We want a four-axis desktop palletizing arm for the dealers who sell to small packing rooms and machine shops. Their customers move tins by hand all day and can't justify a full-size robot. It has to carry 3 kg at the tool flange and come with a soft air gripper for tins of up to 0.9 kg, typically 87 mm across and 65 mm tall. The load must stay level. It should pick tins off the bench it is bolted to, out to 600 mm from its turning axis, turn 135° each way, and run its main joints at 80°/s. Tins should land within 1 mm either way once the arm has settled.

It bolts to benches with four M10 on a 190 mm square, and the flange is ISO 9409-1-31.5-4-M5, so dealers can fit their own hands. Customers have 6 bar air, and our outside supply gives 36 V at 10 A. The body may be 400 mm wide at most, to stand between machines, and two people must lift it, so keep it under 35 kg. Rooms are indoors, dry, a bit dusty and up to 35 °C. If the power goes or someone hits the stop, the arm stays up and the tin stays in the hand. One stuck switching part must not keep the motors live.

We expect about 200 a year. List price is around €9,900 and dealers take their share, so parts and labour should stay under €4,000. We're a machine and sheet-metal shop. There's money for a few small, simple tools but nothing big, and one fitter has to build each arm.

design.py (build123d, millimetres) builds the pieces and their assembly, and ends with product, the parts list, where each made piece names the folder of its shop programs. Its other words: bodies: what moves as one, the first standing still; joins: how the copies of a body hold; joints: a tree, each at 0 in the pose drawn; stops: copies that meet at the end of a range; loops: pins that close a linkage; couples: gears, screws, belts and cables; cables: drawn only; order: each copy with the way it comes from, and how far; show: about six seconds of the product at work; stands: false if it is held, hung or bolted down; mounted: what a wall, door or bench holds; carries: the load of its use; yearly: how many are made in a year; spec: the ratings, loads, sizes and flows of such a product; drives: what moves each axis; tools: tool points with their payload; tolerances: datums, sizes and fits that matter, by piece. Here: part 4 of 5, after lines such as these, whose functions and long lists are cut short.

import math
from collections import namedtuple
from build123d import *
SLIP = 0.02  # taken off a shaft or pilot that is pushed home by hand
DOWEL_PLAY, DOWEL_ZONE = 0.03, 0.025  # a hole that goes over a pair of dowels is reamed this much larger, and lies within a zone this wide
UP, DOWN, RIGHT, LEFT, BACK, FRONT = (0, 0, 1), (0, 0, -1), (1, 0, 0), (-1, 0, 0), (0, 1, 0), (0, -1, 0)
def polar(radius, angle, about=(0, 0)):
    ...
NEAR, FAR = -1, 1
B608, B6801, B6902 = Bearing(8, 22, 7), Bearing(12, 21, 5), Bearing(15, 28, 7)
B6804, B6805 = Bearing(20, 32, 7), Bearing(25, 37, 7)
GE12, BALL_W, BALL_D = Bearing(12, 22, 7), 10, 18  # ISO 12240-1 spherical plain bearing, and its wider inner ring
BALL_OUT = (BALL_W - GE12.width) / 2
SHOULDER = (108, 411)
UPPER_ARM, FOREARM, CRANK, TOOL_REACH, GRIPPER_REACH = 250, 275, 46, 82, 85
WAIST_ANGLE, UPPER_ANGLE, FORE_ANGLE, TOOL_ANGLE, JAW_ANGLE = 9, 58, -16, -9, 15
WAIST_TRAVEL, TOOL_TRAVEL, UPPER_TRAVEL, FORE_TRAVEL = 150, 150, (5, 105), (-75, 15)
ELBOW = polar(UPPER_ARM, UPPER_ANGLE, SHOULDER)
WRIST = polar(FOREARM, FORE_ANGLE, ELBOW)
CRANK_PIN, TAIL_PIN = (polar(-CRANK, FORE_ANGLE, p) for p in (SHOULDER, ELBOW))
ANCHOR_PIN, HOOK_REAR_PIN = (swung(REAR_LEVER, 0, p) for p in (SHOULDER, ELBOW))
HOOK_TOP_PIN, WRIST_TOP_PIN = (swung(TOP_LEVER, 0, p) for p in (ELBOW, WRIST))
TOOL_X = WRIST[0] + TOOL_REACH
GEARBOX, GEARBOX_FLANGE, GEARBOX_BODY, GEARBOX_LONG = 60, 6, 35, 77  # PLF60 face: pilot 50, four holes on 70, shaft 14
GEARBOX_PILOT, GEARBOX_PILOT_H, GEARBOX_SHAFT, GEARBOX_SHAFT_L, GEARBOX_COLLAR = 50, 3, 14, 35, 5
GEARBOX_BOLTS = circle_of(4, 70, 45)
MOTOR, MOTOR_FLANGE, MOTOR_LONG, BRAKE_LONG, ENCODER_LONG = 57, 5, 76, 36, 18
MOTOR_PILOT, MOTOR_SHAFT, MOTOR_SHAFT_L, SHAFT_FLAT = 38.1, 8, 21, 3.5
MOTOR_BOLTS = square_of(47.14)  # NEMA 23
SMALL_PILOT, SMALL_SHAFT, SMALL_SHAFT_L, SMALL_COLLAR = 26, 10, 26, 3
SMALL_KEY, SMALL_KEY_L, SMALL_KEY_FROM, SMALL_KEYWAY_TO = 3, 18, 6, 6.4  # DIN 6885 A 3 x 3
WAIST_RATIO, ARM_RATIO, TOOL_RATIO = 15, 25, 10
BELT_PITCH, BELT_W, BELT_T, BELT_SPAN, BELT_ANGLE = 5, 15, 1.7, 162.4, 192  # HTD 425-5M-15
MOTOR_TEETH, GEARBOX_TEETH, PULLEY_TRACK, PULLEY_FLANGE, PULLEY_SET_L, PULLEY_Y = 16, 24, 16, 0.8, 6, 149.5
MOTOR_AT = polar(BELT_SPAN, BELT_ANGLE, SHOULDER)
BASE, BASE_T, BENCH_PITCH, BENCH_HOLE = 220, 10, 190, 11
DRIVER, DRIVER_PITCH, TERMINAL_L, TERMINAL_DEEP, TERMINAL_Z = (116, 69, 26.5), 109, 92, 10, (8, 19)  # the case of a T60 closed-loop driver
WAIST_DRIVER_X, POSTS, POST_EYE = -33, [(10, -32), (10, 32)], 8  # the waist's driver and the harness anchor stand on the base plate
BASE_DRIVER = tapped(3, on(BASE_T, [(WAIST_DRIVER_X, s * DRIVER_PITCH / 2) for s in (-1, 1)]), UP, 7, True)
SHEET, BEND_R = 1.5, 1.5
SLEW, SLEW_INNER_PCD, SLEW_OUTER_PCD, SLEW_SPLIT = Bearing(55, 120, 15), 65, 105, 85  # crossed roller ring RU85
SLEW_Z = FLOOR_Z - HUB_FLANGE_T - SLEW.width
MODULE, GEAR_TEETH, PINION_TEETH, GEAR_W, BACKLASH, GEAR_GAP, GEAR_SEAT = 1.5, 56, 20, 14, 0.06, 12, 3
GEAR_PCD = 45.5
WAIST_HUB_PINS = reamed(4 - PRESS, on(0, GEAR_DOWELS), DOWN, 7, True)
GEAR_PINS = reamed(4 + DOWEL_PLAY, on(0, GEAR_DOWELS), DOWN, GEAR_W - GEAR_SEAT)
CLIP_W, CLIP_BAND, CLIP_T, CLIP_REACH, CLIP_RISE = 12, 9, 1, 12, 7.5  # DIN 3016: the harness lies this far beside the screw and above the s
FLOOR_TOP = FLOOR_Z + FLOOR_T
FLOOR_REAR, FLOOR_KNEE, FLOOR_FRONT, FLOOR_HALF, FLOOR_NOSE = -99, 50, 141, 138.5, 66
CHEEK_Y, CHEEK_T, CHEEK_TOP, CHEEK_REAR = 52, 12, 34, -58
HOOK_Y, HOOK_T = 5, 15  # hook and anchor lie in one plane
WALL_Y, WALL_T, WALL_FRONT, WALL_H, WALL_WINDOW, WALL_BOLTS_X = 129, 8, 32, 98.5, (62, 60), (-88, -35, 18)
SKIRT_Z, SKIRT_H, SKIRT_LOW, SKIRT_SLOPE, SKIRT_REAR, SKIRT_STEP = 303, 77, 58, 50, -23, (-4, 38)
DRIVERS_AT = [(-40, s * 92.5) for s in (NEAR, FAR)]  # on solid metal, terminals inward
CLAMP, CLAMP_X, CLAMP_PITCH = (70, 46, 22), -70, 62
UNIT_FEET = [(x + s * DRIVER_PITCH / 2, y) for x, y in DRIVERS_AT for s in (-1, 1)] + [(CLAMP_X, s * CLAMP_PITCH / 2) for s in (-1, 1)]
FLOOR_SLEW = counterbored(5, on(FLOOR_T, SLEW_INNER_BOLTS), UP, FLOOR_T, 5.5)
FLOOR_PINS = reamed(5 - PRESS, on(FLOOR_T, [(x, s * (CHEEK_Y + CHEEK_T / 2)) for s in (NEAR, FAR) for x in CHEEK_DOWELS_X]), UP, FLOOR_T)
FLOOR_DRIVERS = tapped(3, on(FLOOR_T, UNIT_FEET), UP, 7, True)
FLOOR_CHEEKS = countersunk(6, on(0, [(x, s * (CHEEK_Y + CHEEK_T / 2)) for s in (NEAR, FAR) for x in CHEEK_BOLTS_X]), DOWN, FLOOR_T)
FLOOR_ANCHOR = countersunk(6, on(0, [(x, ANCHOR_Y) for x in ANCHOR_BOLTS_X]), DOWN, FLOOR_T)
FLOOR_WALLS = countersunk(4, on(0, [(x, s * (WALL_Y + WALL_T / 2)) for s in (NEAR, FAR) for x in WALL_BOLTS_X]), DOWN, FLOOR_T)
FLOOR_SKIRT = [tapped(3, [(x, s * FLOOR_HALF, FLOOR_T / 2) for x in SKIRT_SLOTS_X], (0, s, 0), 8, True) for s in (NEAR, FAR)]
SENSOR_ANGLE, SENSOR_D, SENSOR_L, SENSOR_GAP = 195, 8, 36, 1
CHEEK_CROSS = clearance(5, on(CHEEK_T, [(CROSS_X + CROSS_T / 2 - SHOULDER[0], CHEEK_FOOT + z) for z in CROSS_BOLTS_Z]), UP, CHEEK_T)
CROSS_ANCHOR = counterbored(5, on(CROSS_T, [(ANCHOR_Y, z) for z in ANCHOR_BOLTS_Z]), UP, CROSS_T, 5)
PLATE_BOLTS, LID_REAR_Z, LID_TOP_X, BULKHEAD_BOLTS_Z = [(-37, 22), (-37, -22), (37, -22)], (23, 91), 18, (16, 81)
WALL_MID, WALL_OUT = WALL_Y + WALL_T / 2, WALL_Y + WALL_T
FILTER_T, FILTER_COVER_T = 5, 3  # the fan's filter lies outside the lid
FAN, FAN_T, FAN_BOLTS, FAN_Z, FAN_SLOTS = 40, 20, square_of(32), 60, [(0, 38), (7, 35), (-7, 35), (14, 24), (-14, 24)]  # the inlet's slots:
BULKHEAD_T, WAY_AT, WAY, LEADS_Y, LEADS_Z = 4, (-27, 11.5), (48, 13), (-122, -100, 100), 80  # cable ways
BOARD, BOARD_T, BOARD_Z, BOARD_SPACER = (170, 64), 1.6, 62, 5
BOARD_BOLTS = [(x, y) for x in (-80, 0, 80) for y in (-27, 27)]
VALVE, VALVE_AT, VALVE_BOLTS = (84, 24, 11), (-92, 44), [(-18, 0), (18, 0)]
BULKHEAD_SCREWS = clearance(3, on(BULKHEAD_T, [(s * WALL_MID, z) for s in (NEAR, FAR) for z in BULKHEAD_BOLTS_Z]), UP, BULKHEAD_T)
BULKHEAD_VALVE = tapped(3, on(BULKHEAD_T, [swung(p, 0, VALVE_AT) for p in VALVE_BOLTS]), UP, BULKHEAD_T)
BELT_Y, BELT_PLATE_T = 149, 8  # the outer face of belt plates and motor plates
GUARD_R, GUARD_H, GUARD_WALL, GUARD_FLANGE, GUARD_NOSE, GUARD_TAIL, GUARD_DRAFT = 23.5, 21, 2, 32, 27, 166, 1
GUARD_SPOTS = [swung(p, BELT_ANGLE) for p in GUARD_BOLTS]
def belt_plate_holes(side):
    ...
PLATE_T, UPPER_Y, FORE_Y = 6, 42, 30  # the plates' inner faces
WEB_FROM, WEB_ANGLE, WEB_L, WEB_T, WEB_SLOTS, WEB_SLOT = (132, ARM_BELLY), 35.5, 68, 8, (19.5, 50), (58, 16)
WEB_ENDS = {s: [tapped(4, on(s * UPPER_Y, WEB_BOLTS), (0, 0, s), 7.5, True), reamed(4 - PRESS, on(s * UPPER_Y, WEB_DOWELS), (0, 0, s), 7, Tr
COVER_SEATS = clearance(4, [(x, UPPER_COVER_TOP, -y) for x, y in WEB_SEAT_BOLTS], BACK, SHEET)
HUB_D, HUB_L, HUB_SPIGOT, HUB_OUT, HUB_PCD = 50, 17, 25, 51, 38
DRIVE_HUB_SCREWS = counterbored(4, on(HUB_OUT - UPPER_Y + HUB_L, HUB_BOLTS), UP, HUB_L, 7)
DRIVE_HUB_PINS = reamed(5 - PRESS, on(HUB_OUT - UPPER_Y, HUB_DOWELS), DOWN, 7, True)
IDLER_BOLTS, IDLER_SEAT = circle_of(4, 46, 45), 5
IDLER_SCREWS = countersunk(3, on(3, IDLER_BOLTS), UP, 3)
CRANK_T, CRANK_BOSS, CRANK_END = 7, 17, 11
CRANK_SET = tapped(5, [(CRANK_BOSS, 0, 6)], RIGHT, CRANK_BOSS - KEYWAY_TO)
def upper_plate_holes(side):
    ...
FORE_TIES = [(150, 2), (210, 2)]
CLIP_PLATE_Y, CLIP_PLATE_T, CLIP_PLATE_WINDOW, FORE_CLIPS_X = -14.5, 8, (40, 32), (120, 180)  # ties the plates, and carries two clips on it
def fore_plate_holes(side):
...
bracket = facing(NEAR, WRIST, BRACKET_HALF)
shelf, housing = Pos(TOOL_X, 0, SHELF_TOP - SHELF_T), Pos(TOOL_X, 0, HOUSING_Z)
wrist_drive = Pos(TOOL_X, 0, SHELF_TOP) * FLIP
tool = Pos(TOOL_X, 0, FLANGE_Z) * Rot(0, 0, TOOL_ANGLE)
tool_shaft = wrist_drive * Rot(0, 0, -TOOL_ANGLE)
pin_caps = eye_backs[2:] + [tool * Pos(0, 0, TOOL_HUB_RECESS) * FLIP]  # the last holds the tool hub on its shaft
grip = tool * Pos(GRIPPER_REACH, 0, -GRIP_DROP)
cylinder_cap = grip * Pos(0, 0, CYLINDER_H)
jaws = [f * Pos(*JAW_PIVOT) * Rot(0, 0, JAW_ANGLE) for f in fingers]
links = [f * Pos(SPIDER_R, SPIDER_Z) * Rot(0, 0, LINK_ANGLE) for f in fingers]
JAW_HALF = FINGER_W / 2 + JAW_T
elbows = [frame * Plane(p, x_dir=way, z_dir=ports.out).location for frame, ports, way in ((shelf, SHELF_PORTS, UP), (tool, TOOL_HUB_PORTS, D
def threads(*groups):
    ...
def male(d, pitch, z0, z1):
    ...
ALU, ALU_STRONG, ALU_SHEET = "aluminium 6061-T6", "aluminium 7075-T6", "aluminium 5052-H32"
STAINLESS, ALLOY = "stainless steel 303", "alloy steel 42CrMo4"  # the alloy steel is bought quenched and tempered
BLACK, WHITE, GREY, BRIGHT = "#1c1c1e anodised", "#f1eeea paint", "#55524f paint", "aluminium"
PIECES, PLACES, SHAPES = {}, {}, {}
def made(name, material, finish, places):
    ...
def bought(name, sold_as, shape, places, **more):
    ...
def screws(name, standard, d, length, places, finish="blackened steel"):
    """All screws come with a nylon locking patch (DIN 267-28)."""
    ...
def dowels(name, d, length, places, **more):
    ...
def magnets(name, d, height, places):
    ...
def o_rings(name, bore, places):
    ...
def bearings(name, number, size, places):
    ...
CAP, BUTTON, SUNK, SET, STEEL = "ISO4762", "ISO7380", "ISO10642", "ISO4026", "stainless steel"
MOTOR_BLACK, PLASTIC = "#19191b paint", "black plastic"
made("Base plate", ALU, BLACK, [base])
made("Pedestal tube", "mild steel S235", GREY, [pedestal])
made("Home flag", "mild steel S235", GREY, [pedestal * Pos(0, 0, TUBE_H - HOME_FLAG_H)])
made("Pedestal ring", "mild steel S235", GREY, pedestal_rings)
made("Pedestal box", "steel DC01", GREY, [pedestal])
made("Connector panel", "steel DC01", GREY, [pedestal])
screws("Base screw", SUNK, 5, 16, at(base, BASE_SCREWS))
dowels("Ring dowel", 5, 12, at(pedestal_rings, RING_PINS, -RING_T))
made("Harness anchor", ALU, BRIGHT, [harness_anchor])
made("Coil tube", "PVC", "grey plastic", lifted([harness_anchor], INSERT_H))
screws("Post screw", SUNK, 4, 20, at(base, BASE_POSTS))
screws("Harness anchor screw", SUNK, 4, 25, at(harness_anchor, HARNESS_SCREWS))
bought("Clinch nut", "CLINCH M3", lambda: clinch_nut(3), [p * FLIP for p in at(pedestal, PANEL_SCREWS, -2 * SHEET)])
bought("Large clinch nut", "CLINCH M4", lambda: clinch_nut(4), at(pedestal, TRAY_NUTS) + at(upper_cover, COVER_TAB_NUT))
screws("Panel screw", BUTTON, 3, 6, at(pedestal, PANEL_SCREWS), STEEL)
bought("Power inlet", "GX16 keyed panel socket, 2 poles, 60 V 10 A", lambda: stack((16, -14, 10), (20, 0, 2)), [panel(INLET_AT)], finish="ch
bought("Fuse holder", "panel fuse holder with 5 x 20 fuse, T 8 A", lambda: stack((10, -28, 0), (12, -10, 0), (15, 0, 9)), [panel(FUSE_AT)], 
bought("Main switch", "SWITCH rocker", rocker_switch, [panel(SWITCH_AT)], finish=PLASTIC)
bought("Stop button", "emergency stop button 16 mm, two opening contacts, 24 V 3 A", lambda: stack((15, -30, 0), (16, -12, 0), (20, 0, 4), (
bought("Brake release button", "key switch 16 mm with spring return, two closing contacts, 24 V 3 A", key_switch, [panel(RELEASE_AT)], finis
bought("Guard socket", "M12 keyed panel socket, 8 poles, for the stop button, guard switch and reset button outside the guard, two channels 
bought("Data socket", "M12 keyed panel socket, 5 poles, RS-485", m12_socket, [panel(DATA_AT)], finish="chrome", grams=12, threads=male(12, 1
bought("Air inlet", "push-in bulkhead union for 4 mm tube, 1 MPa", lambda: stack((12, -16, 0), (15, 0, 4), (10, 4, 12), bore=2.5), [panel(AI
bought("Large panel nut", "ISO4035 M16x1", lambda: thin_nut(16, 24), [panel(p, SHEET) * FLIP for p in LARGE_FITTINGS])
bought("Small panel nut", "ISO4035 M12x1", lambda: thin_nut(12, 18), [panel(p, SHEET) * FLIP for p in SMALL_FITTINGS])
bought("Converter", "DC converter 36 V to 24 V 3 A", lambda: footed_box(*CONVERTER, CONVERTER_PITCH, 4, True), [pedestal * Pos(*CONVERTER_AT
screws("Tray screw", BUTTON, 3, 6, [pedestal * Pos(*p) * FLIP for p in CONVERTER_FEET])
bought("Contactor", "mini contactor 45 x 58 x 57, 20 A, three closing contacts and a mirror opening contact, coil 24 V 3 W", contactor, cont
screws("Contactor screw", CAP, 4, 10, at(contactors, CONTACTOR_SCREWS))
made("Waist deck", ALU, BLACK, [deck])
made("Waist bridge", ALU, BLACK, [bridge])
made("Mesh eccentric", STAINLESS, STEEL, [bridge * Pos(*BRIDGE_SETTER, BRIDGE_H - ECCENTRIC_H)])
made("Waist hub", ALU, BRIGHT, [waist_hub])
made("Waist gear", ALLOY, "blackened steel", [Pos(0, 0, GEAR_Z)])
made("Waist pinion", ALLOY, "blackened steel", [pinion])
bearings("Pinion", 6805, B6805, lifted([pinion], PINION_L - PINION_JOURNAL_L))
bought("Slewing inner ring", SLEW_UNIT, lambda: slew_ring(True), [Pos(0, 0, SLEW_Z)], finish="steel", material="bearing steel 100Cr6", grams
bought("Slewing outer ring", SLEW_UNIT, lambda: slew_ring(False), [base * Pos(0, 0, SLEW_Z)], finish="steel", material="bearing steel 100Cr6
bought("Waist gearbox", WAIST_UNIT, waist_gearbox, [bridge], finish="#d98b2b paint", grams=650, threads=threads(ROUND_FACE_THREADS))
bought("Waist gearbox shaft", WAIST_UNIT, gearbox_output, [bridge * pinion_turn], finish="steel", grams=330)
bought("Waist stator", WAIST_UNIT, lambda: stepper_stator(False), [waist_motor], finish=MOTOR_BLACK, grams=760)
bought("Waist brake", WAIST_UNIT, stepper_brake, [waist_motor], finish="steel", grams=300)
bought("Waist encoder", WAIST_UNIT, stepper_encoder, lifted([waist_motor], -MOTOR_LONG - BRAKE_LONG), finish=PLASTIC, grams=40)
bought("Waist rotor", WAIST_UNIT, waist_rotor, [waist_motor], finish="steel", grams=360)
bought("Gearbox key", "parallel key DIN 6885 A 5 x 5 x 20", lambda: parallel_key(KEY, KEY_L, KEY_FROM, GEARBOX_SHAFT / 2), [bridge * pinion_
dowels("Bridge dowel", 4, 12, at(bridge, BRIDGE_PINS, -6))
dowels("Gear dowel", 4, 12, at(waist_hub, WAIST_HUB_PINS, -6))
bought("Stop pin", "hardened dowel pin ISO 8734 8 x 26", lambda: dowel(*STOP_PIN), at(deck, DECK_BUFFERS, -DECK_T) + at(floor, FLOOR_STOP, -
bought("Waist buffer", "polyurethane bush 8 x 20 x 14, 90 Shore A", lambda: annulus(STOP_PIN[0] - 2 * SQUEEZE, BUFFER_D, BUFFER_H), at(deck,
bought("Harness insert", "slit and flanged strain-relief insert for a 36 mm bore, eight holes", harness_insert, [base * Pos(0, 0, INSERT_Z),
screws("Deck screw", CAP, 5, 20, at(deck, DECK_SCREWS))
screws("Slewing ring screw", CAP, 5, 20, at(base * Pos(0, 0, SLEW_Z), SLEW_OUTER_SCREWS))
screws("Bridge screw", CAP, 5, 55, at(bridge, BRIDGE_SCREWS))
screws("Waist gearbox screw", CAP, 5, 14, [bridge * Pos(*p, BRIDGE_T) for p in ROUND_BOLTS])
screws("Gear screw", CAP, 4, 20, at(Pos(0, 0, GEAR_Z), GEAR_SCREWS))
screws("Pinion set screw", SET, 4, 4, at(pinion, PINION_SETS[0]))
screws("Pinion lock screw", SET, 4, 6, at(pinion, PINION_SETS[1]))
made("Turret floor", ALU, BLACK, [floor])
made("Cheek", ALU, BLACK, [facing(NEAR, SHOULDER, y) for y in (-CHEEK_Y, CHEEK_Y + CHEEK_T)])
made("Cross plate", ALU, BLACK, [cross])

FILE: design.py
made("Levelling anchor", ALU, BLACK, [facing(NEAR, ANCHOR_PIN, HOOK_Y + HOOK_T)])
made("Side wall", ALU, BLACK, [facing(NEAR, (0, FLOOR_TOP), y) for y in (-WALL_Y, WALL_OUT)])
made("Bulkhead", ALU, BLACK, [bulkhead])
made("Turret lid", ALU_SHEET, WHITE, [lid])
made("Turret skirt", ALU_SHEET, WHITE, [Pos(0, 0, SKIRT_Z)])
made("Controller board", "FR4", "green", [board])
screws("Floor screw", CAP, 5, 25, at(floor, FLOOR_SLEW))
screws("Cheek screw", SUNK, 6, 25, at(floor, [FLOOR_CHEEKS, FLOOR_ANCHOR]))
screws("Wall screw", SUNK, 4, 25, at(floor, FLOOR_WALLS))
screws("Cross plate screw", CAP, 5, 20, [p for s in SIDES for p in through(s, s * (CHEEK_Y + CHEEK_T), [h[:2] for h in CHEEK_CROSS.at], SHOULDER)])
screws("Anchor screw", CAP, 5, 16, at(cross, CROSS_ANCHOR))
dowels("Cheek dowel", 5, 16, at(floor, FLOOR_PINS, -9))
screws("Bulkhead screw", CAP, 3, 10, at(bulkhead, BULKHEAD_SCREWS))
screws("Lid screw", BUTTON, 3, 6, at(lid, LID_SCREWS), STEEL)
screws("Skirt screw", BUTTON, 3, 8, at(Pos(0, 0, SKIRT_Z), SKIRT_SCREWS) + at(floor, FLOOR_SKIRT, SHEET), STEEL)
bought("Stepper driver", "closed-loop stepper driver, 24 to 50 V, 6 A peak", lambda: footed_box(*DRIVER, DRIVER_PITCH, terminals=True),
       [Pos(*p, FLOOR_TOP) * Rot(0, 0, 90 + 90 * s) for s, p in zip(SIDES, DRIVERS_AT)] + [base * Pos(WAIST_DRIVER_X, 0, BASE_T) * Rot(0, 0, 90)], finish=PLASTIC, grams=220)
bought("Regeneration clamp", "shunt regulator 42 V with its resistor, 50 W, and 2 x 4 supply terminals", lambda: footed_box(*CLAMP, CLAMP_PITCH), [Pos(CLAMP_X, 0, FLOOR_TOP) * Rot(0, 0, 90)], finish=BRIGHT, grams=90)
screws("Driver screw", CAP, 3, 8, at(floor, FLOOR_DRIVERS, 2.5) + at(base, BASE_DRIVER, 2.5))
bought("Fan", "fan 40 x 40 x 20, 24 V 2 W, 18 m3/h", fan, [Plane((FLOOR_REAR, 0, FLOOR_TOP + FAN_Z), x_dir=BACK, z_dir=RIGHT).location], finish=PLASTIC, grams=28)
bought("Fan filter", "filter frame for a 40 mm fan, with a foam mat under a snap-on cover", fan_filter, [Plane((FLOOR_REAR - SHEET, 0, FLOOR_TOP + FAN_Z), x_dir=FRONT, z_dir=LEFT).location], finish=PLASTIC, grams=8)
screws("Fan screw", BUTTON, 3, 30, at(lid, FAN_SCREWS, FILTER_T), STEEL)
bought("Fan nut", "ISO4032 M3", lambda: nut(3, 5.5, 2.4), [p * FLIP for p in at(lid, FAN_SCREWS, -SHEET - FAN_T)])
bought("Board spacer", "nylon spacer 3.2 x 6 x 5", lambda: annulus(3.2, 6, BOARD_SPACER), [board * Pos(*p, -BOARD_SPACER) for p in BOARD_BOLTS], finish="white plastic", material="PA6")
screws("Board screw", CAP, 3, 10, [board * Pos(*p, BOARD_T) for p in BOARD_BOLTS])
bought("Grommet", "rubber grommet for an 8 mm hole", lambda: grommet(8, 8), [bulkhead * Pos(y, LEADS_Z) for y in LEADS_Y], finish="black rubber", material="rubber EPDM")
bought("Slot grommet", "oval rubber grommet for a 48 x 13 slot", lambda: grommet(*WAY), [bulkhead * Pos(*WAY_AT)], finish="black rubber", material="rubber EPDM")
bought("Air valve", "5/2 double solenoid valve, 24 V 1 W, 0.7 MPa, 4 mm push-in ports", solenoid_valve, [bulkhead * Pos(*VALVE_AT, BULKHEAD_T)], finish="light grey plastic", grams=65)
screws("Valve screw", CAP, 3, 14, at(bulkhead, BULKHEAD_VALVE, VALVE[2]))
bought("Waist home switch", "block inductive proximity switch, 3 mm on steel, flush, NPN, 24 V 10 mA", waist_switch, [waist_home], finish=PLASTIC, grams=15)
screws("Home switch screw", CAP, 3, 12, at(waist_home, WAIST_SWITCH_SCREWS), STEEL)
SENSOR_AT, SENSOR_NOSES = polar(CRANK, SENSOR_ANGLE, SHOULDER), (FORE_Y + CRANK_T + PUSH_CAP.outside[0][1] + SENSOR_GAP, UPPER_Y + PLATE_T + SENSOR_GAP)
bought("Arm home switch", "M8 proximity switch, 2 mm on all metals, NPN, 24 V 10 mA", lambda: stack((SENSOR_D, 0, SENSOR_L)), [facing(s, SENSOR_AT, s * y) for s, y in zip(SIDES, SENSOR_NOSES)], finish="chrome", grams=12, threads=male(SENSOR_D, 1, 0, SENSOR_L))
bought("Switch nut", "ISO4035 M8x1", lambda: thin_nut(8, 13), [facing(s, SENSOR_AT, s * (CHEEK_Y + CHEEK_T), 30) for s in SIDES])

# ---------------------------------------------------------------- Shoulder drives: 1 is near and turns the crank, 2 is far and turns the upper arm
ARM_UNIT = "planetary gearbox 60 mm, 25:1, 44 N m, 8 arcmin, shaft input, output bearings for 1400 N radial"
bought("Gearbox body", ARM_UNIT, gearbox_body, gearboxes, finish="#d98b2b paint", grams=330)
bought("Gearbox adapter", ARM_UNIT, gearbox_adapter, gearboxes, finish=MOTOR_BLACK, grams=350, threads=threads(GEARBOX_INPUT_THREADS))
bought("Gearbox output", ARM_UNIT, gearbox_output, outputs, finish="steel", grams=330, threads=threads(GEARBOX_SHAFT_THREAD))
bought("Gearbox input", ARM_UNIT, gearbox_input, gearboxes, finish="steel", grams=90)
MOTOR_UNIT = "NEMA 23 closed-loop stepper motor 2.2 N m, 36 V 4 A, with 1000-line encoder and spring-applied brake 1.2 N m, 24 V 5 W"
bought("Arm stator", MOTOR_UNIT, stepper_stator, motors, finish=MOTOR_BLACK, grams=760)
bought("Arm brake", MOTOR_UNIT, stepper_brake, motors, finish="steel", grams=300)
bought("Arm encoder", MOTOR_UNIT, stepper_encoder, lifted(motors, -MOTOR_LONG - BRAKE_LONG), finish=PLASTIC, grams=40)
bought("Arm rotor", MOTOR_UNIT, stepper_rotor, motors, finish="steel", grams=300)
bought("Gearbox pulley", "timing pulley HTD 5M, 24 teeth, 15 wide, bore 8", lambda: pulley(GEARBOX_TEETH, False), pulleys[:2], finish=BRIGHT, material=ALU, threads=threads(*pulley_sets(GEARBOX_TEETH)))
bought("Motor pulley", "flanged timing pulley HTD 5M, 16 teeth, 15 wide, bore 8", lambda: pulley(MOTOR_TEETH, True), pulleys[2:], finish=BRIGHT, material=ALU, threads=threads(*pulley_sets(MOTOR_TEETH)))

screws("Pulley set screw", SET, 4, PULLEY_SET_L, [p for k, seat in enumerate((SHAFT_FLAT, MOTOR_SHAFT / 2)) for frames, teeth in ((pulleys[:2], GEARBOX_TEETH), (pulleys[2:], MOTOR_TEETH))
                                                  for p in at(frames, pulley_sets(teeth)[k], seat + PULLEY_SET_L - pulley_radius(teeth))])
BELT_FROM = PULLEY_Y + PULLEY_FLANGE + (PULLEY_TRACK - BELT_W) / 2
bought("Timing belt", "timing belt HTD 425-5M-15", timing_belt, [facing(s, SHOULDER, s * BELT_FROM, BELT_ANGLE) for s in SIDES], finish="black rubber", material="rubber CR")
for s, hand, frame in zip(SIDES, ("Near", "Far"), belt_plates):
    made(f"{hand} belt plate", ALU, BRIGHT, [frame])
    made(f"{hand} motor plate", ALU, BLACK, [facing(-s, MOTOR_AT, s * BELT_Y)])
    made(f"{hand} belt guard", "ABS", "#f1eeea plastic" if s == NEAR else "#242426 plastic", [facing(s, SHOULDER, s * BELT_Y, BELT_ANGLE)])
made("Shaft spacer", ALU, BLACK, lifted(gearboxes, GEARBOX_COLLAR))
screws("Gearbox screw", BUTTON, 5, 16, [p for s in SIDES for p in through(s, s * (CHEEK_Y + CHEEK_T + GEARBOX_FLANGE), GEARBOX_BOLTS, SHOULDER)])
screws("Belt plate screw", CAP, 5, 16, [p for s, frame in zip(SIDES, belt_plates) for p in at(frame, belt_plate_holes(s)["screws"])])
screws("Belt plate sunk screw", SUNK, 5, 16, [p for s, frame in zip(SIDES, belt_plates) for p in at(frame, belt_plate_holes(s)["hidden"])])
screws("Motor screw", CAP, 4, 10, [m * Pos(*p, -MOTOR_FLANGE) * FLIP for m in motors for p in MOTOR_BOLTS])
TENSION_SEATS = [p for s in SIDES for p in through(s, s * BELT_Y, PLATE_BOLTS, MOTOR_AT)]
bought("Motor plate washer", "ISO7089 M4", lambda: annulus(4.3, 9, 0.8), TENSION_SEATS, finish="blackened steel")
screws("Motor plate screw", CAP, 4, 20, lifted(TENSION_SEATS, 0.8))
screws("Guard screw", CAP, 3, 6, [p for s in SIDES for p in through(s, s * (BELT_Y + GUARD_WALL), GUARD_SPOTS, SHOULDER)], STEEL)

# ---------------------------------------------------------------- Upper arm, crank and rods
made("Near upper plate", ALU, BLACK, uppers[:1])
made("Far upper plate", ALU, BLACK, uppers[1:])
made("Web", ALU, BLACK, [web])
made("Upper arm cover", ALU_SHEET, WHITE, [upper_cover])
made("Drive hub", ALU_STRONG, BLACK, [drive_hub])
made("Crank", ALU_STRONG, BLACK, [crank])
made("Idler cap", ALU, BLACK, [idler_cap])
bearings("Idler", 6805, B6805, lifted(uppers[:1], PLATE_T - IDLER_SEAT))
screws("Hub screw", CAP, 4, 16, at(drive_hub, DRIVE_HUB_SCREWS))
dowels("Hub dowel", 5, 12, at(drive_hub, DRIVE_HUB_PINS, -6.5))
screws("Idler screw", SUNK, 3, 8, at(idler_cap, IDLER_SCREWS))
screws("Crank set screw", SET, 5, 8, at(crank, CRANK_SET))
screws("Web screw", SUNK, 4, 12, [p for s, frame in zip(SIDES, uppers) for p in at(frame, upper_plate_holes(s)["web"])])
dowels("Web dowel", 4, 12, at(web, [WEB_ENDS[s][1] for s in (1, -1)], -6.5))
screws("Web seat screw", BUTTON, 4, 8, lifted(clips[1:2], CLIP_T) + at(upper_cover, COVER_SEATS)[1:], STEEL)
screws("Upper cover screw", CAP, 3, 6, [p for s, frame in zip(SIDES, uppers) for p in at(frame, upper_plate_holes(s)["cover"], SHEET)], STEEL)
made("Long rod", ALU, BLACK, [facing(NEAR, CRANK_PIN, BALL_OUT + ROD_T - FORE_Y, UPPER_ANGLE), facing(FAR, ANCHOR_PIN, HOOK_Y + HOOK_T + ROD_GAP, UPPER_ANGLE)])
made("Top rod", ALU, BLACK, [facing(NEAR, HOOK_TOP_PIN, HOOK_Y - ROD_GAP, FORE_ANGLE)])
made("Hook", ALU, BLACK, [facing(NEAR, ELBOW, HOOK_Y + HOOK_T)])
made("Rod pin", ALLOY, "nickel", lifted(rod_eyes, -ROD_PILOT))
made("Rod ring", STAINLESS, STEEL, rod_eyes)
made("Push pin", ALLOY, "nickel", lifted(push_eyes, -ROD_PILOT))
made("Push cap", STAINLESS, STEEL, push_caps)
PLAIN_UNIT = "spherical plain bearing GE12 C, 12 x 22 x 10, PTFE-lined, 18 kN"
bought("Spherical inner ring", PLAIN_UNIT, lambda: plain_ring(True), push_eyes + elbow_bearings, finish="steel", material="bearing steel 100Cr6")
bought("Spherical outer ring", PLAIN_UNIT, lambda: plain_ring(False), push_eyes + elbow_bearings, finish="steel", material="bearing steel 100Cr6")
bearings("Rod", 608, B608, rod_bearings)
bearings("Hook", 6902, B6902, hook_bearings)
made("Pin cap", STAINLESS, STEEL, pin_caps)
screws("Short pin screw", SUNK, 5, 16, at(push_caps, CAP_SCREW), "zinc steel")
screws("Long pin screw", SUNK, 4, 20, at(pin_caps[:3], PIN_CAP_SCREW), STEEL)

# ---------------------------------------------------------------- Forearm, elbow and wrist pivots
made("Near forearm plate", ALU, BLACK, fores[:1])
made("Far forearm plate", ALU, BLACK, fores[1:])
made("Cross spacer", ALU, BRIGHT, through(FAR, -FORE_Y, FORE_TIES, ELBOW, FORE_ANGLE) + [pedestal * Pos(*p) for p in POSTS])
made("Clip plate", ALU, BLACK, lifted([forearm], CLIP_PLATE_Y))
bought("Harness clip", "rubber-lined P-clip DIN 3016, 12 x 9, for M4", harness_clip, clips, finish="black rubber", grams=5)
screws("Clip screw", BUTTON, 4, 6, lifted([clips[0], *clips[2:5]], CLIP_T), STEEL)
bought("Clip post", "aluminium spacer 4.3 x 10 x 30", lambda: annulus(4.3, *CLIP_POST), lifted(clips[5:], -CLIP_POST[1]), finish=BLACK, material=ALU)
screws("Clip post screw", BUTTON, 4, 40, lifted(clips[5:], CLIP_T))
made("Forearm cover", ALU_SHEET, WHITE, [facing(NEAR, ELBOW, 0, FORE_ANGLE)])
screws("Spacer screw", SUNK, 4, 16, [p for s, frame in zip(SIDES, fores) for p in at(frame, fore_plate_holes(s)["ties"])])
screws("Forearm cover screw", CAP, 3, 6, [p for s, frame in zip(SIDES, fores) for p in at(frame, fore_plate_holes(s)["cover"], SHEET)], STEEL)
bearings("Pivot", 6801, B6801, wrist_bearings)
made("Elbow shaft", STAINLESS, STEEL, [facing(FAR, ELBOW, SHAFT_SHORT - ELBOW_HALF)])
made("Wrist shaft", STAINLESS, STEEL, [facing(FAR, WRIST, SHAFT_SHORT - WRIST_HALF)])
made("Rod shaft", STAINLESS, STEEL, [facing(FAR, WRIST_TOP_PIN, SHAFT_SHORT - BRACKET_HALF)])
made("Pivot spacer", STAINLESS, STEEL, [facing(FAR, WRIST, -WRIST_SLEEVE_HALF)])
made("Long spacer", STAINLESS, STEEL, [facing(FAR, ELBOW, -ELBOW_SLEEVE_HALF)])
made("Short spacer", STAINLESS, STEEL, [facing(NEAR, ELBOW, FORE_Y)])
made("Near rod spacer", STAINLESS, STEEL, [facing(FAR, WRIST_TOP_PIN, -BRACKET_HALF)])
made("Far rod spacer", STAINLESS, STEEL, [facing(NEAR, WRIST_TOP_PIN, BRACKET_HALF)])
made("Pivot cap", STAINLESS, STEEL, pivot_caps)
made("End cap", STAINLESS, STEEL, end_caps)
screws("Cap screw", SUNK, 5, 12, at(pivot_caps + end_caps[:2], CAP_SCREW), STEEL)
screws("Hub end screw", SUNK, 5, 16, at(end_caps[2], CAP_SCREW), STEEL)

# ---------------------------------------------------------------- Wrist and tool axis
made("Wrist bracket", ALU, BLACK, [bracket])
made("Wrist shelf", ALU, BLACK, [shelf])
made("Spindle housing", ALU, BLACK, [housing])
made("Tool hub", ALU, "natural anodised aluminium", [tool])
made("Magnet arm", ALU, BLACK, [tool])
made("Tool bracket", ALU, BLACK, [tool])
made("Tool plate", "mild steel S235", "#1c1c1e paint", [tool])
bearings("Spindle", 6804, B6804, [housing])
o_rings("Spindle seal", B6804.bore, [housing * Pos(0, 0, z) for z in SEALS_Z])
o_rings("Feed seal", 3, at(shelf, SHELF_FEEDS, FACE_GLAND / 2))
screws("Air plug", SET, PLUG, PLUG, at(housing, HOUSING_PLUGS, -0.2) + at(tool, TOOL_HUB_DUCTS, -0.2))  # set in thread sealant
screws("Spindle screw", SUNK, 4, 35, at(pin_caps[3], PIN_CAP_SCREW), STEEL)
dowels("Flange dowel", FLANGE_PIN, 12, at(tool, TOOL_BRACKET_PIN, -TOOL_BRACKET_T - 5))
magnets("Tool magnet", *FLAG_MAGNET, at(tool, MAGNET_ARM_SEAT, -FLAG_MAGNET[1]))
screws("Magnet arm screw", CAP, 3, 12, at(tool, MAGNET_ARM_SCREWS))
WRIST_UNIT = "NEMA 17 closed-loop stepper motor 0.55 N m, 36 V 2 A, with built-in driver and encoder, and 10:1 planetary gearbox, flange tapped M3"
bought("Wrist gearbox", WRIST_UNIT, wrist_gearbox, [wrist_drive], finish=MOTOR_BLACK, grams=200, threads=threads(SMALL_FLANGE_THREADS))
bought("Wrist gearbox shaft", WRIST_UNIT, wrist_output, [tool_shaft], finish="steel", grams=90, threads=threads(SMALL_SHAFT_THREAD))
bought("Wrist stator", WRIST_UNIT, wrist_stator, [wrist_drive], finish=MOTOR_BLACK, grams=240)
bought("Wrist encoder", WRIST_UNIT, wrist_encoder, [wrist_drive], finish=MOTOR_BLACK, grams=45)
bought("Wrist rotor", WRIST_UNIT, wrist_rotor, [wrist_drive], finish="steel", grams=95)
bought("Wrist key", "parallel key DIN 6885 A 3 x 3 x 18", lambda: parallel_key(SMALL_KEY, SMALL_KEY_L, SMALL_KEY_FROM, SMALL_SHAFT / 2), [tool_shaft], finish="steel", material="steel C45")
bought("Tool home switch", "M5 Hall switch, 5 mT, NPN, 24 V 10 mA", lambda: stack((TOOL_SENSOR_D, 0, TOOL_SENSOR_L)), [shelf * Pos(TOOL_SENSOR_X, 0, 0)], finish="chrome", grams=4, threads=male(TOOL_SENSOR_D, 0.5, 0, TOOL_SENSOR_L))
bought("Tool switch nut", "ISO4035 M5x0.5", lambda: thin_nut(TOOL_SENSOR_D, 8), [shelf * Pos(TOOL_SENSOR_X, 0, SHELF_T) * Rot(0, 0, 30)])
screws("Shelf screw", CAP, 5, 40, at(bracket, BRACKET_SHELF))
dowels("Shelf dowel", 4, 12, at(bracket, BRACKET_PINS, -6))
screws("Housing screw", CAP, 3, 30, at(housing, HOUSING_SCREWS))
screws("Wrist gearbox screw", CAP, 3, 12, at(shelf, SHELF_GEARBOX))
screws("Flange screw", SUNK, 5, 20, at(tool, TOOL_BRACKET_SCREWS))
bought("Tool plate washer", "ISO7089 M4", lambda: annulus(4.3, 9, 0.8), at(tool, TOOL_PLATE_SCREWS), finish=STEEL)
screws("Tool plate screw", CAP, 4, 12, at(tool, TOOL_PLATE_SCREWS, 0.8), STEEL)

# ---------------------------------------------------------------- Gripper
CYLINDER_UNIT = "compact air cylinder SDA20 x 10, bore 20, stroke 10, double-acting, 0.6 MPa"
bought("Cylinder", CYLINDER_UNIT, cylinder_body, [grip], finish=BRIGHT, grams=80, threads=threads(CYLINDER_PORTS))
bought("Piston", CYLINDER_UNIT, cylinder_piston, [grip], finish="chrome", grams=16, threads=threads(PISTON_THREAD))
bought("Air fitting", "swivel push-in elbow, M5 with gasket, for 4 mm tube", air_elbow, elbows, finish="chrome", grams=4, threads=male(5, 0.8, 0, -4))
made("Cylinder cap", ALU, BRIGHT, [cylinder_cap])
made("Jaw carrier", ALU, BRIGHT, [grip * FLIP])
made("Spider", ALU, BRIGHT, [grip * Pos(0, 0, SPIDER_Z - SPIDER_T / 2)])
made("Jaw link", ALU, BRIGHT, [f * Pos(0, 0, z) for f in links for z in (SPIDER_W / 2 + LINK_GAP, -SPIDER_W / 2 - LINK_GAP - LINK_T)])
made("Jaw plate", ALU, BRIGHT, [f * Pos(0, 0, z) for f in jaws for z in (FINGER_W / 2, -JAW_HALF)])
made("Finger", "TPU", "#12cdb4 rubber", jaws)
dowels("Jaw pin", PIN, round(2 * JAW_HALF), [f * Pos(x, 0, -JAW_HALF) for f in jaws for x in (0, -JAW_LEVER)])
dowels("Link pin", PIN, 14, lifted(links, -7))
dowels("Finger pin", ROOT_PIN, round(2 * JAW_HALF), [f * Pos(*p, -JAW_HALF) for f in jaws for p in ROOT_PINS], finish="blackened steel")
bought("Cylinder washer", "ISO7089 M3", lambda: annulus(3.2, 7, 0.5), at(tool, TOOL_PLATE_CYLINDER), finish=STEEL)
screws("Cylinder screw", CAP, 3, 8, at(tool, TOOL_PLATE_CYLINDER, 0.5), STEEL)
screws("Carrier screw", SUNK, 3, 40, at(cylinder_cap, CYLINDER_CAP_SCREWS), STEEL)  # through the cylinder's corner holes
screws("Spider screw", CAP, 4, 14, [grip * Pos(0, 0, SPIDER_Z - SPIDER_T / 2) * FLIP], STEEL)
bought("Canister", "tin canister 87 x 65", canister, [grip * Pos(0, 0, CANISTER_TOP)], finish="#77726e paint", grams=120, prop=True)


def placed(name):
    shape = SHAPES[name]()
    return [place * shape for place in PLACES[name]]


if __name__ == "__main__":
    assembly = Compound(children=[
        *placed("Base plate"),  # Base plate
        *placed("Pedestal tube"),  # Pedestal tube
        *placed("Home flag"),  # Home flag
        *placed("Pedestal ring"),  # Pedestal ring
        *placed("Pedestal box"),  # Pedestal box
        *placed("Connector panel"),  # Connector panel
        *placed("Base screw"),  # Base screw
        *placed("Ring dowel"),  # Ring dowel
        *placed("Harness anchor"),  # Harness anchor
        *placed("Coil tube"),  # Coil tube
        *placed("Post screw"),  # Post screw
        *placed("Harness anchor screw"),  # Harness anchor screw
        *placed("Clinch nut"),  # Clinch nut
        *placed("Large clinch nut"),  # Large clinch nut
        *placed("Panel screw"),  # Panel screw
        *placed("Power inlet"),  # Power inlet
        *placed("Fuse holder"),  # Fuse holder
        *placed("Main switch"),  # Main switch
        *placed("Stop button"),  # Stop button
        *placed("Brake release button"),  # Brake release button
        *placed("Guard socket"),  # Guard socket
        *placed("Data socket"),  # Data socket
        *placed("Air inlet"),  # Air inlet
        *placed("Large panel nut"),  # Large panel nut
        *placed("Small panel nut"),  # Small panel nut
        *placed("Converter"),  # Converter
        *placed("Contactor"),  # Contactor
        *placed("Tray screw"),  # Tray screw
        *placed("Contactor screw"),  # Contactor screw
        *placed("Waist deck"),  # Waist deck
        *placed("Waist bridge"),  # Waist bridge
        *placed("Mesh eccentric"),  # Mesh eccentric
        *placed("Waist hub"),  # Waist hub
        *placed("Waist gear"),  # Waist gear
        *placed("Waist pinion"),  # Waist pinion
        *placed("Pinion inner ring"),  # Pinion inner ring
        *placed("Pinion outer ring"),  # Pinion outer ring
        *placed("Slewing inner ring"),  # Slewing inner ring
        *placed("Slewing outer ring"),  # Slewing outer ring
        *placed("Waist gearbox"),  # Waist gearbox
        *placed("Waist gearbox shaft"),  # Waist gearbox shaft
        *placed("Waist stator"),  # Waist stator
        *placed("Waist brake"),  # Waist brake
        *placed("Waist encoder"),  # Waist encoder
        *placed("Waist rotor"),  # Waist rotor
        *placed("Gearbox key"),  # Gearbox key
        *placed("Bridge dowel"),  # Bridge dowel
        *placed("Gear dowel"),  # Gear dowel
        *placed("Stop pin"),  # Stop pin
        *placed("Waist buffer"),  # Waist buffer
        *placed("Harness insert"),  # Harness insert
        *placed("Deck screw"),  # Deck screw
        *placed("Slewing ring screw"),  # Slewing ring screw
        *placed("Bridge screw"),  # Bridge screw
        *placed("Waist gearbox screw"),  # Waist gearbox screw
        *placed("Gear screw"),  # Gear screw
        *placed("Pinion set screw"),  # Pinion set screw
        *placed("Pinion lock screw"),  # Pinion lock screw
        *placed("Turret floor"),  # Turret floor
        *placed("Cheek"),  # Cheek
        *placed("Cross plate"),  # Cross plate
        *placed("Levelling anchor"),  # Levelling anchor
        *placed("Side wall"),  # Side wall
        *placed("Bulkhead"),  # Bulkhead
        *placed("Turret lid"),  # Turret lid
        *placed("Turret skirt"),  # Turret skirt
        *placed("Controller board"),  # Controller board
        *placed("Floor screw"),  # Floor screw
        *placed("Cheek screw"),  # Cheek screw
        *placed("Wall screw"),  # Wall screw
        *placed("Cross plate screw"),  # Cross plate screw
        *placed("Anchor screw"),  # Anchor screw
        *placed("Cheek dowel"),  # Cheek dowel
        *placed("Bulkhead screw"),  # Bulkhead screw
        *placed("Lid screw"),  # Lid screw

        *placed("Skirt screw"),  # Skirt screw
        *placed("Stepper driver"),  # Stepper driver
        *placed("Regeneration clamp"),  # Regeneration clamp
        *placed("Driver screw"),  # Driver screw
        *placed("Fan filter"),  # Fan filter
        *placed("Fan"),  # Fan
        *placed("Fan screw"),  # Fan screw
        *placed("Fan nut"),  # Fan nut
        *placed("Board spacer"),  # Board spacer
        *placed("Board screw"),  # Board screw
        *placed("Grommet"),  # Grommet
        *placed("Slot grommet"),  # Slot grommet
        *placed("Air valve"),  # Air valve
        *placed("Valve screw"),  # Valve screw
        *placed("Waist home switch"),  # Waist home switch
        *placed("Home switch screw"),  # Home switch screw
        *placed("Arm home switch"),  # Arm home switch
        *placed("Switch nut"),  # Switch nut
        *placed("Gearbox body"),  # Gearbox body
        *placed("Gearbox adapter"),  # Gearbox adapter
        *placed("Gearbox output"),  # Gearbox output
        *placed("Gearbox input"),  # Gearbox input
        *placed("Arm stator"),  # Arm stator
        *placed("Arm brake"),  # Arm brake
        *placed("Arm encoder"),  # Arm encoder
        *placed("Arm rotor"),  # Arm rotor
        *placed("Gearbox pulley"),  # Gearbox pulley
        *placed("Motor pulley"),  # Motor pulley
        *placed("Pulley set screw"),  # Pulley set screw
        *placed("Timing belt"),  # Timing belt
        *placed("Near belt plate"),  # Near belt plate
        *placed("Near motor plate"),  # Near motor plate
        *placed("Near belt guard"),  # Near belt guard
        *placed("Far belt plate"),  # Far belt plate
        *placed("Far motor plate"),  # Far motor plate
        *placed("Far belt guard"),  # Far belt guard
        *placed("Shaft spacer"),  # Shaft spacer
        *placed("Gearbox screw"),  # Gearbox screw
        *placed("Belt plate screw"),  # Belt plate screw
        *placed("Belt plate sunk screw"),  # Belt plate sunk screw
        *placed("Motor screw"),  # Motor screw
        *placed("Motor plate washer"),  # Motor plate washer
        *placed("Motor plate screw"),  # Motor plate screw
        *placed("Guard screw"),  # Guard screw
        *placed("Near upper plate"),  # Near upper plate
        *placed("Far upper plate"),  # Far upper plate
        *placed("Web"),  # Web
        *placed("Upper arm cover"),  # Upper arm cover
        *placed("Drive hub"),  # Drive hub
        *placed("Crank"),  # Crank
        *placed("Idler cap"),  # Idler cap
        *placed("Idler inner ring"),  # Idler inner ring
        *placed("Idler outer ring"),  # Idler outer ring
        *placed("Hub screw"),  # Hub screw
        *placed("Hub dowel"),  # Hub dowel
        *placed("Idler screw"),  # Idler screw
        *placed("Crank set screw"),  # Crank set screw
        *placed("Web screw"),  # Web screw
        *placed("Web dowel"),  # Web dowel
        *placed("Web seat screw"),  # Web seat screw
        *placed("Upper cover screw"),  # Upper cover screw
        *placed("Long rod"),  # Long rod
        *placed("Top rod"),  # Top rod
        *placed("Hook"),  # Hook
        *placed("Rod pin"),  # Rod pin
        *placed("Rod ring"),  # Rod ring
        *placed("Push pin"),  # Push pin
        *placed("Push cap"),  # Push cap
        *placed("Spherical inner ring"),  # Spherical inner ring
        *placed("Spherical outer ring"),  # Spherical outer ring
        *placed("Rod inner ring"),  # Rod inner ring
        *placed("Rod outer ring"),  # Rod outer ring
        *placed("Hook inner ring"),  # Hook inner ring
        *placed("Hook outer ring"),  # Hook outer ring
        *placed("Pin cap"),  # Pin cap
        *placed("Short pin screw"),  # Short pin screw
        *placed("Long pin screw"),  # Long pin screw
        *placed("Near forearm plate"),  # Near forearm plate
        *placed("Far forearm plate"),  # Far forearm plate
        *placed("Cross spacer"),  # Cross spacer
        *placed("Clip plate"),  # Clip plate
        *placed("Harness clip"),  # Harness clip
        *placed("Clip screw"),  # Clip screw
        *placed("Clip post"),  # Clip post
        *placed("Clip post screw"),  # Clip post screw
        *placed("Forearm cover"),  # Forearm cover
        *placed("Spacer screw"),  # Spacer screw
        *placed("Forearm cover screw"),  # Forearm cover screw
        *placed("Pivot inner ring"),  # Pivot inner ring
        *placed("Pivot outer ring"),  # Pivot outer ring
        *placed("Elbow shaft"),  # Elbow shaft
        *placed("Wrist shaft"),  # Wrist shaft
        *placed("Rod shaft"),  # Rod shaft
        *placed("Pivot spacer"),  # Pivot spacer
        *placed("Long spacer"),  # Long spacer
        *placed("Short spacer"),  # Short spacer
        *placed("Near rod spacer"),  # Near rod spacer
        *placed("Far rod spacer"),  # Far rod spacer
        *placed("Pivot cap"),  # Pivot cap
        *placed("End cap"),  # End cap
        *placed("Cap screw"),  # Cap screw
        *placed("Hub end screw"),  # Hub end screw
        *placed("Wrist bracket"),  # Wrist bracket
        *placed("Wrist shelf"),  # Wrist shelf
        *placed("Spindle housing"),  # Spindle housing
        *placed("Tool hub"),  # Tool hub
        *placed("Magnet arm"),  # Magnet arm
        *placed("Tool bracket"),  # Tool bracket
        *placed("Tool plate"),  # Tool plate
        *placed("Spindle inner ring"),  # Spindle inner ring
        *placed("Spindle outer ring"),  # Spindle outer ring
        *placed("Spindle seal"),  # Spindle seal
        *placed("Feed seal"),  # Feed seal
        *placed("Air plug"),  # Air plug
        *placed("Spindle screw"),  # Spindle screw
        *placed("Flange dowel"),  # Flange dowel
        *placed("Tool magnet"),  # Tool magnet
        *placed("Magnet arm screw"),  # Magnet arm screw
        *placed("Wrist gearbox"),  # Wrist gearbox
        *placed("Wrist gearbox shaft"),  # Wrist gearbox shaft
        *placed("Wrist stator"),  # Wrist stator
        *placed("Wrist encoder"),  # Wrist encoder
        *placed("Wrist rotor"),  # Wrist rotor
        *placed("Wrist key"),  # Wrist key
        *placed("Tool home switch"),  # Tool home switch
        *placed("Tool switch nut"),  # Tool switch nut
        *placed("Shelf screw"),  # Shelf screw
        *placed("Shelf dowel"),  # Shelf dowel
        *placed("Housing screw"),  # Housing screw
        *placed("Wrist gearbox screw"),  # Wrist gearbox screw
        *placed("Flange screw"),  # Flange screw
        *placed("Tool plate washer"),  # Tool plate washer
        *placed("Tool plate screw"),  # Tool plate screw
        *placed("Cylinder"),  # Cylinder
        *placed("Piston"),  # Piston
        *placed("Air fitting"),  # Air fitting
        *placed("Cylinder cap"),  # Cylinder cap
        *placed("Jaw carrier"),  # Jaw carrier
        *placed("Spider"),  # Spider
        *placed("Jaw link"),  # Jaw link
        *placed("Jaw plate"),  # Jaw plate
        *placed("Finger"),  # Finger
        *placed("Jaw pin"),  # Jaw pin
        *placed("Link pin"),  # Link pin
        *placed("Finger pin"),  # Finger pin
        *placed("Cylinder washer"),  # Cylinder washer
        *placed("Cylinder screw"),  # Cylinder screw
        *placed("Carrier screw"),  # Carrier screw
        *placed("Spider screw"),  # Spider screw
        *placed("Canister"),  # Canister
    ])


# ================================================================ The product
def copies(*names):
    """Every copy of these pieces; a name with a number is that copy alone."""
    return [copy for name in names for copy in (nth(name, *range(1, len(PLACES[name]) + 1)) if name in PLACES else [name])]


def nth(name, *numbers):
    return [f"{name}-{n}" for n in numbers]


def rings(name, *numbers):
    return nth(f"{name} inner ring", *numbers) + nth(f"{name} outer ring", *numbers)


def place_of(copy):
    name, number = copy.rsplit("-", 1)
    return PLACES[name][int(number) - 1]


def listed(vector):
    return [round(v, 4) + 0.0 for v in vector]


def spot(frame, *point):
    return listed((frame * Pos(*point)).position)


def heading(frame, way=UP):
    return listed((frame * Pos(*way)).position - frame.position)


def pinned(n):
    """What is fast to the plate at eye n of the levelling rods."""
    return [f"{name}-{n}" for name in ("Rod pin", "Rod ring", "Rod inner ring", "Pin cap", "Long pin screw")]


def pushed(n):
    """What is fast to the plate at eye n of the push rod."""
    return [f"{name}-{n}" for name in ("Push pin", "Spherical inner ring", "Push cap", "Short pin screw")]


THREE, DRIVEN = (1, 2, 3), ((1, "elbow"), (2, "shoulder"))
pair = lambda name, n: nth(name, 2 * n - 1, 2 * n)
finger_pins = lambda n: nth("Finger pin", *range(4 * n - 3, 4 * n + 1))
TURRET_UNIT_SCREWS, FOREARM_SPACERS = nth("Driver screw", *range(1, len(UNIT_FEET) + 1)), pair("Cross spacer", 1)
TRAY_CLINCH = nth("Large clinch nut", 1, 2, 3, 4)
BODIES = {
    "pedestal": copies("Base plate", "Pedestal tube"),
    "turret": copies("Waist hub", "Waist gear", "Gear screw", "Slewing inner ring", "Turret floor", "Cheek", "Cross plate", "Levelling anchor", "Side wall", "Bulkhead", "Turret lid", "Turret skirt",
                     "Controller board", "Floor screw", "Cheek screw", "Wall screw", "Stop pin-3", "Gear dowel", "Harness insert-1", "Harness clip-1", "Clip screw-1", "Cross plate screw", "Anchor screw", "Cheek dowel", "Bulkhead screw", "Lid screw", "Skirt screw",
                     *pair("Stepper driver", 1), "Regeneration clamp", *TURRET_UNIT_SCREWS, "Fan", "Fan filter", "Fan screw", "Fan nut",
                     "Board spacer", "Board screw", "Grommet", "Slot grommet", "Air valve", "Valve screw", "Waist home switch", "Home switch screw", "Arm home switch", "Switch nut",
                     "Gearbox body", "Gearbox adapter", "Arm stator", "Arm brake", "Arm encoder", "Timing belt", "Gearbox screw", "Belt plate screw", "Belt plate sunk screw", "Motor screw",
                     "Motor plate washer", "Motor plate screw", "Guard screw", *[f"{hand} {piece}" for hand in ("Near", "Far") for piece in ("belt plate", "motor plate", "belt guard")], *pinned(1)),
    "pinion": copies("Waist pinion", "Pinion inner ring", "Waist gearbox shaft", "Gearbox key-1", "Pinion set screw", "Pinion lock screw"),
    "waist rotor": copies("Waist rotor"),
    **{f"{axis} input": [f"Gearbox input-{n}", f"Gearbox pulley-{n}", *nth("Pulley set screw", n, n + 4)] for n, axis in DRIVEN},
    **{f"{axis} rotor": [f"Arm rotor-{n}", f"Motor pulley-{n}", *nth("Pulley set screw", n + 2, n + 6)] for n, axis in DRIVEN},
    "crank": copies("Crank", "Crank set screw", "Gearbox output-1", "Gearbox key-2", "Shaft spacer-1", "Idler inner ring", *pushed(1)),
    "upper arm": copies("Near upper plate", "Far upper plate", "Web", "Upper arm cover", "Drive hub", "Idler cap", "Idler outer ring", "Hub screw", "Hub dowel", "Idler screw", "Web screw", "Upper cover screw",
                        "Web dowel", "Web seat screw", *nth("Harness clip", 2, 3), "Clip screw-2", "Large clinch nut-5",
                        "Gearbox output-2", "Gearbox key-3", "Shaft spacer-2", "End cap-3", "Hub end screw", *pair("Spherical outer ring", 2)),
    "forearm": copies("Near forearm plate", "Far forearm plate", *FOREARM_SPACERS, "Forearm cover", "Spacer screw", "Forearm cover screw", "Elbow shaft", "Long spacer", "Short spacer", "Hook inner ring",
                      "Clip plate", *nth("Harness clip", 4, 5), *pair("Clip screw", 2), *pair("Spherical inner ring", 2), *pair("Pivot cap", 1), *pair("Cap screw", 1), "Pivot outer ring", *pushed(2)),
    "hook": copies("Hook", "Hook outer ring", *pinned(2), *pinned(3)),
    "push rod": ["Long rod-1", *pair("Spherical outer ring", 1)],
    "rear rod": ["Long rod-2", *pair("Rod outer ring", 1)],
    "top rod": ["Top rod-1", *pair("Rod outer ring", 2)],
    "wrist": copies("Wrist bracket", "Wrist shelf", "Spindle housing", "Spindle outer ring", "Wrist gearbox", "Wrist stator", "Wrist encoder", "Tool home switch", "Shelf screw", "Shelf dowel", "Housing screw",
                    "Spindle seal", "Feed seal", "Tool switch nut", *pair("Air plug", 1), *pair("Air fitting", 1), "Harness clip-6", "Clip post", "Clip post screw",
                    "Wrist gearbox screw", "Wrist shaft", "Rod shaft", "Near rod spacer", "Far rod spacer", "Rod inner ring-4", *pair("End cap", 1), *pair("Cap screw", 3),
                    "Pivot inner ring", "Pivot spacer", *pair("Pivot cap", 2), *pair("Cap screw", 2)),
    "wrist rotor": copies("Wrist rotor"),
    "hand": copies("Tool hub", "Spindle inner ring", "Wrist gearbox shaft", "Wrist key", "Pin cap-4", "Spindle screw", "Flange dowel", "Tool magnet", *nth("Air plug", 3, 4, 5), "Magnet arm", "Magnet arm screw", "Tool bracket", "Flange screw", "Tool plate",
                   "Tool plate washer", "Tool plate screw", "Cylinder", "Cylinder cap", *nth("Air fitting", 3, 4, 5, 6), "Jaw carrier", "Cylinder washer", "Cylinder screw", "Carrier screw", "Canister"),
    "piston": copies("Piston", "Spider", "Spider screw"),
    **{f"link {n}": [*pair("Jaw link", n), f"Link pin-{n}"] for n in THREE},
    **{f"jaw {n}": [*pair("Jaw plate", n), f"Finger-{n}", *pair("Jaw pin", n), *finger_pins(n)] for n in THREE},
}

PRESSED = [*[(c, "Pedestal box-1") for c in copies("Clinch nut")], *[(c, "Waist bridge-1") for c in copies("Bridge dowel")], *[(c, "Turret floor-1") for c in copies("Cheek dowel")],
           *zip(copies("Gearbox key", "Wrist key"), copies("Waist gearbox shaft", "Gearbox output", "Wrist gearbox shaft")),
           *zip(copies("Spherical outer ring", "Pivot outer ring"), copies("Long rod-1", "Long rod-1", "Near upper plate", "Far upper plate", "Near forearm plate", "Far forearm plate")),
           *[(c, rod) for n, rod in enumerate(("Long rod-2", "Top rod-1"), 1) for c in pair("Rod outer ring", n)], *[(c, "Hook-1") for c in copies("Hook outer ring")],
           *[("Long spacer-1", c) for c in copies("Near forearm plate", "Far forearm plate")], *[(c, "Wrist bracket-1") for c in copies("Shelf dowel")],
           *[(c, f"Pedestal ring-{n}") for n in (1, 2) for c in pair("Ring dowel", n)], ("Harness insert-2", "Harness anchor-1"),
           ("Spindle outer ring-1", "Spindle housing-1"), ("Flange dowel-1", "Tool bracket-1"), *[(c, "Drive hub-1") for c in copies("Hub dowel")],
           *[(c, "Waist hub-1") for c in copies("Gear dowel", "Harness insert-1")], *zip(copies("Stop pin"), copies("Waist deck", "Waist deck", "Turret floor")),
           *zip(copies("Waist buffer"), copies("Stop pin")), ("Pinion inner ring-1", "Waist pinion-1"), *[(c, "Web-1") for c in copies("Web dowel")],
           *[(c, "Connector panel-1") for c in TRAY_CLINCH], ("Large clinch nut-5", "Upper arm cover-1"),
           ("Idler outer ring-1", "Near upper plate-1"), ("Idler inner ring-1", "Crank-1"),
           *[(f"Link pin-{n}", c) for n in THREE for c in pair("Jaw link", n)], *[(pin, c) for n in THREE for pin in pair("Jaw pin", n) + finger_pins(n) for c in pair("Jaw plate", n)]]
JOINS = [*[[c, "Pedestal tube-1", "weld"] for c in copies("Pedestal ring", "Pedestal box", "Home flag")], *[[a, b, "press"] for a, b in PRESSED], ["Main switch-1", "Connector panel-1", "snap"],
         ["Coil tube-1", "Harness anchor-1", "glue"], ["Pinion outer ring-1", "Waist bridge-1", "glue"], ["Tool magnet-1", "Magnet arm-1", "glue"], ["Pivot spacer-1", "Wrist bracket-1", "glue"]]


def hinge(name, on_body, moves, point, axis=FRONT, travel=None, **more):
    point = [point[0], 0, point[1]] if len(point) == 2 else point
    return {"name": name, "type": "hinge", "on": on_body, "moves": moves, "at": listed(point), "axis": list(axis), **({"range": travel} if travel else {}), **more}


def loop(a, b, point, y):
    return {"between": [a, b], "at": listed((point[0], y, point[1])), "axis": list(FRONT)}


PUSH_ROD_Y, REAR_ROD_Y = BALL_W / 2 - FORE_Y, HOOK_Y + HOOK_T + ROD_GAP + ROD_T / 2
# The waist homes toward the end of its flag: to the right while its switch is covered, else to the left.
# Shoulder and elbow home together at equal speeds, so that the angle between the arms holds until the first finds its switch; the other then goes on toward its own.
# Each switch stays covered from its edge to the end of travel, so it tells which way to go.
# The controller also keeps the arms 35 to 150 degrees apart. Each range is given alone, the shoulder's with the forearm in mid travel
JOINTS = [
    hinge("waist", "pedestal", "turret", (0, SLEW_Z), UP, [-WAIST_TRAVEL - WAIST_ANGLE, WAIST_TRAVEL - WAIST_ANGLE]),
    hinge("shoulder", "turret", "upper arm", SHOULDER, FRONT, [a - UPPER_ANGLE for a in UPPER_TRAVEL], after={"elbow": sum(FORE_TRAVEL) / 2 - FORE_ANGLE}),
    hinge("elbow", "turret", "crank", SHOULDER, FRONT, [a - FORE_ANGLE for a in FORE_TRAVEL]),
    hinge("forearm pivot", "upper arm", "forearm", ELBOW),
    hinge("hook pivot", "forearm", "hook", ELBOW),
    hinge("wrist pivot", "forearm", "wrist", WRIST),
    hinge("push rod pivot", "crank", "push rod", (CRANK_PIN[0], PUSH_ROD_Y, CRANK_PIN[1])),
    hinge("rear rod pivot", "turret", "rear rod", (ANCHOR_PIN[0], REAR_ROD_Y, ANCHOR_PIN[1])),
    hinge("top rod pivot", "hook", "top rod", HOOK_TOP_PIN),
    hinge("tool", "wrist", "hand", (TOOL_X, HOUSING_Z), UP, [-TOOL_TRAVEL - TOOL_ANGLE, TOOL_TRAVEL - TOOL_ANGLE]),
    {"name": "grip", "type": "slide", "on": "hand", "moves": "piston", "at": spot(grip, 0, 0, 0), "axis": list(UP), "range": list(STROKE)},
    *[hinge(f"jaw {n}", "hand", f"jaw {n}", spot(frame, 0, 0, 0), heading(frame)) for n, frame in zip(THREE, jaws)],
    *[hinge(f"link {n}", "piston", f"link {n}", spot(frame, 0, 0, 0), heading(frame)) for n, frame in zip(THREE, links)],
    hinge("pinion", "pedestal", "pinion", spot(pinion, 0, 0, 0), UP),
    hinge("waist rotor", "pedestal", "waist rotor", spot(waist_motor, 0, 0, 0), UP),
    *[hinge(f"{axis} input", "turret", f"{axis} input", spot(pulleys[n - 1], 0, 0, 0)) for n, axis in DRIVEN],
    *[hinge(f"{axis} rotor", "turret", f"{axis} rotor", spot(motors[n - 1], 0, 0, 0)) for n, axis in DRIVEN],
    hinge("wrist rotor", "wrist", "wrist rotor", spot(wrist_drive, 0, 0, SMALL_MOTOR_END), UP),
]
LOOPS = [loop("push rod", "forearm", TAIL_PIN, PUSH_ROD_Y), loop("rear rod", "hook", HOOK_REAR_PIN, REAR_ROD_Y), loop("top rod", "wrist", WRIST_TOP_PIN, 0),
         *[{"between": [f"link {n}", f"jaw {n}"], "at": spot(frame, -JAW_LEVER, 0, 0), "axis": heading(frame)} for n, frame in zip(THREE, jaws)]]
COUPLES = [{"follows": "pinion", "drive": "waist", "ratio": -GEAR_TEETH / PINION_TEETH, "between": copies("Waist pinion", "Waist gear")},
           {"follows": "waist rotor", "drive": "pinion", "ratio": WAIST_RATIO, "between": copies("Waist rotor", "Waist gearbox shaft"), "unit": True},
           *[{"follows": f"{axis} input", "drive": axis, "ratio": ARM_RATIO, "between": [f"Gearbox input-{n}", f"Gearbox output-{n}"], "unit": True} for n, axis in DRIVEN],
           *[{"follows": f"{axis} rotor", "drive": f"{axis} input", "between": [f"Motor pulley-{n}", f"Gearbox pulley-{n}"], "belt": f"Timing belt-{n}"} for n, axis in DRIVEN],
           {"follows": "wrist rotor", "drive": "tool", "ratio": TOOL_RATIO, "between": copies("Wrist rotor", "Wrist gearbox shaft"), "unit": True}]
# A belt pulls 147 N at the peak torque and 95 under its brake; it is rated for 250.
DRIVES = [{"joint": "waist", "by": copies("Waist stator", "Waist rotor"), "rated": 25, "peak": 50, "speed": 90, "brake": True},
          *[{"joint": axis, "by": [f"Arm stator-{n}", f"Arm rotor-{n}"], "rated": 44, "peak": 70, "speed": 90, "brake": True} for n, axis in DRIVEN],
          {"joint": "tool", "by": copies("Wrist stator", "Wrist rotor"), "rated": 3.5, "peak": 5, "speed": 180},
          {"joint": "grip", "by": copies("Cylinder", "Piston"), "rated": 130, "peak": 158, "speed": 50}]

# ---------------------------------------------------------------- Close tolerances
def held(datums, *groups, register=None):
    """Reamed dowel holes, placed from the face that the piece seats on and from its register, which has the fit named."""
    fits = [(Vector(p) - Vector(holes.out) * holes.depth / 2, "H7") for holes in groups for p in holes.at] + [(point, register) for point in datums[1:]]
    features = [{"at": listed(point), "size": size, "position": DOWEL_ZONE} for point, size in fits]
    return {"general": "ISO 2768-mK", "datums": [listed(point) for point in datums], "features": features}


PLATE_FACE, HUB_SHOULDER = (UPPER_ARM / 2, 0, 0), HUB_OUT - UPPER_Y
TOLERANCES = {
    "Waist hub": held([(*polar(GEAR_PCD / 2, 60), 0), (SLEW.bore / 2 - SLIP / 2, 0, GEAR_SEAT / 2)], WAIST_HUB_PINS, register="h7"),
    "Waist gear": held([(*polar(GEAR_PCD / 2, 60), GEAR_W - GEAR_SEAT), (SLEW.bore / 2, 0, GEAR_W - GEAR_SEAT / 2)], GEAR_PINS, register="H7"),
    "Drive hub": held([(*polar(HUB_PCD / 2, 60), HUB_SHOULDER), (HUB_SPIGOT / 2 - SLIP / 2, 0, HUB_SHOULDER / 2)], DRIVE_HUB_PINS, register="h7"),
    "Far upper plate": held([PLATE_FACE, (HUB_SPIGOT / 2, 0, PLATE_T / 2)], *[upper_plate_holes(FAR)[name] for name in ("dowels", "web dowels")], register="H7"),
    "Near upper plate": held([PLATE_FACE], upper_plate_holes(NEAR)["web dowels"]),
    "Web": held([(WEB_T / 2, WEB_T / 2, UPPER_Y)], *[WEB_ENDS[s][1] for s in SIDES]),
}


# ---------------------------------------------------------------- Order of assembly
def put(names, way=None, travel=80):
    step = {"put": copies(*([names] if isinstance(names, str) else names))}
    return [{**step, "from": list(way), "travel": travel} if way else step]


def led(names, *moves):
    """Put in along several straight moves, listed from its place outward."""
    return [{**put(names)[0], "path": [listed(move) for move in moves]}]
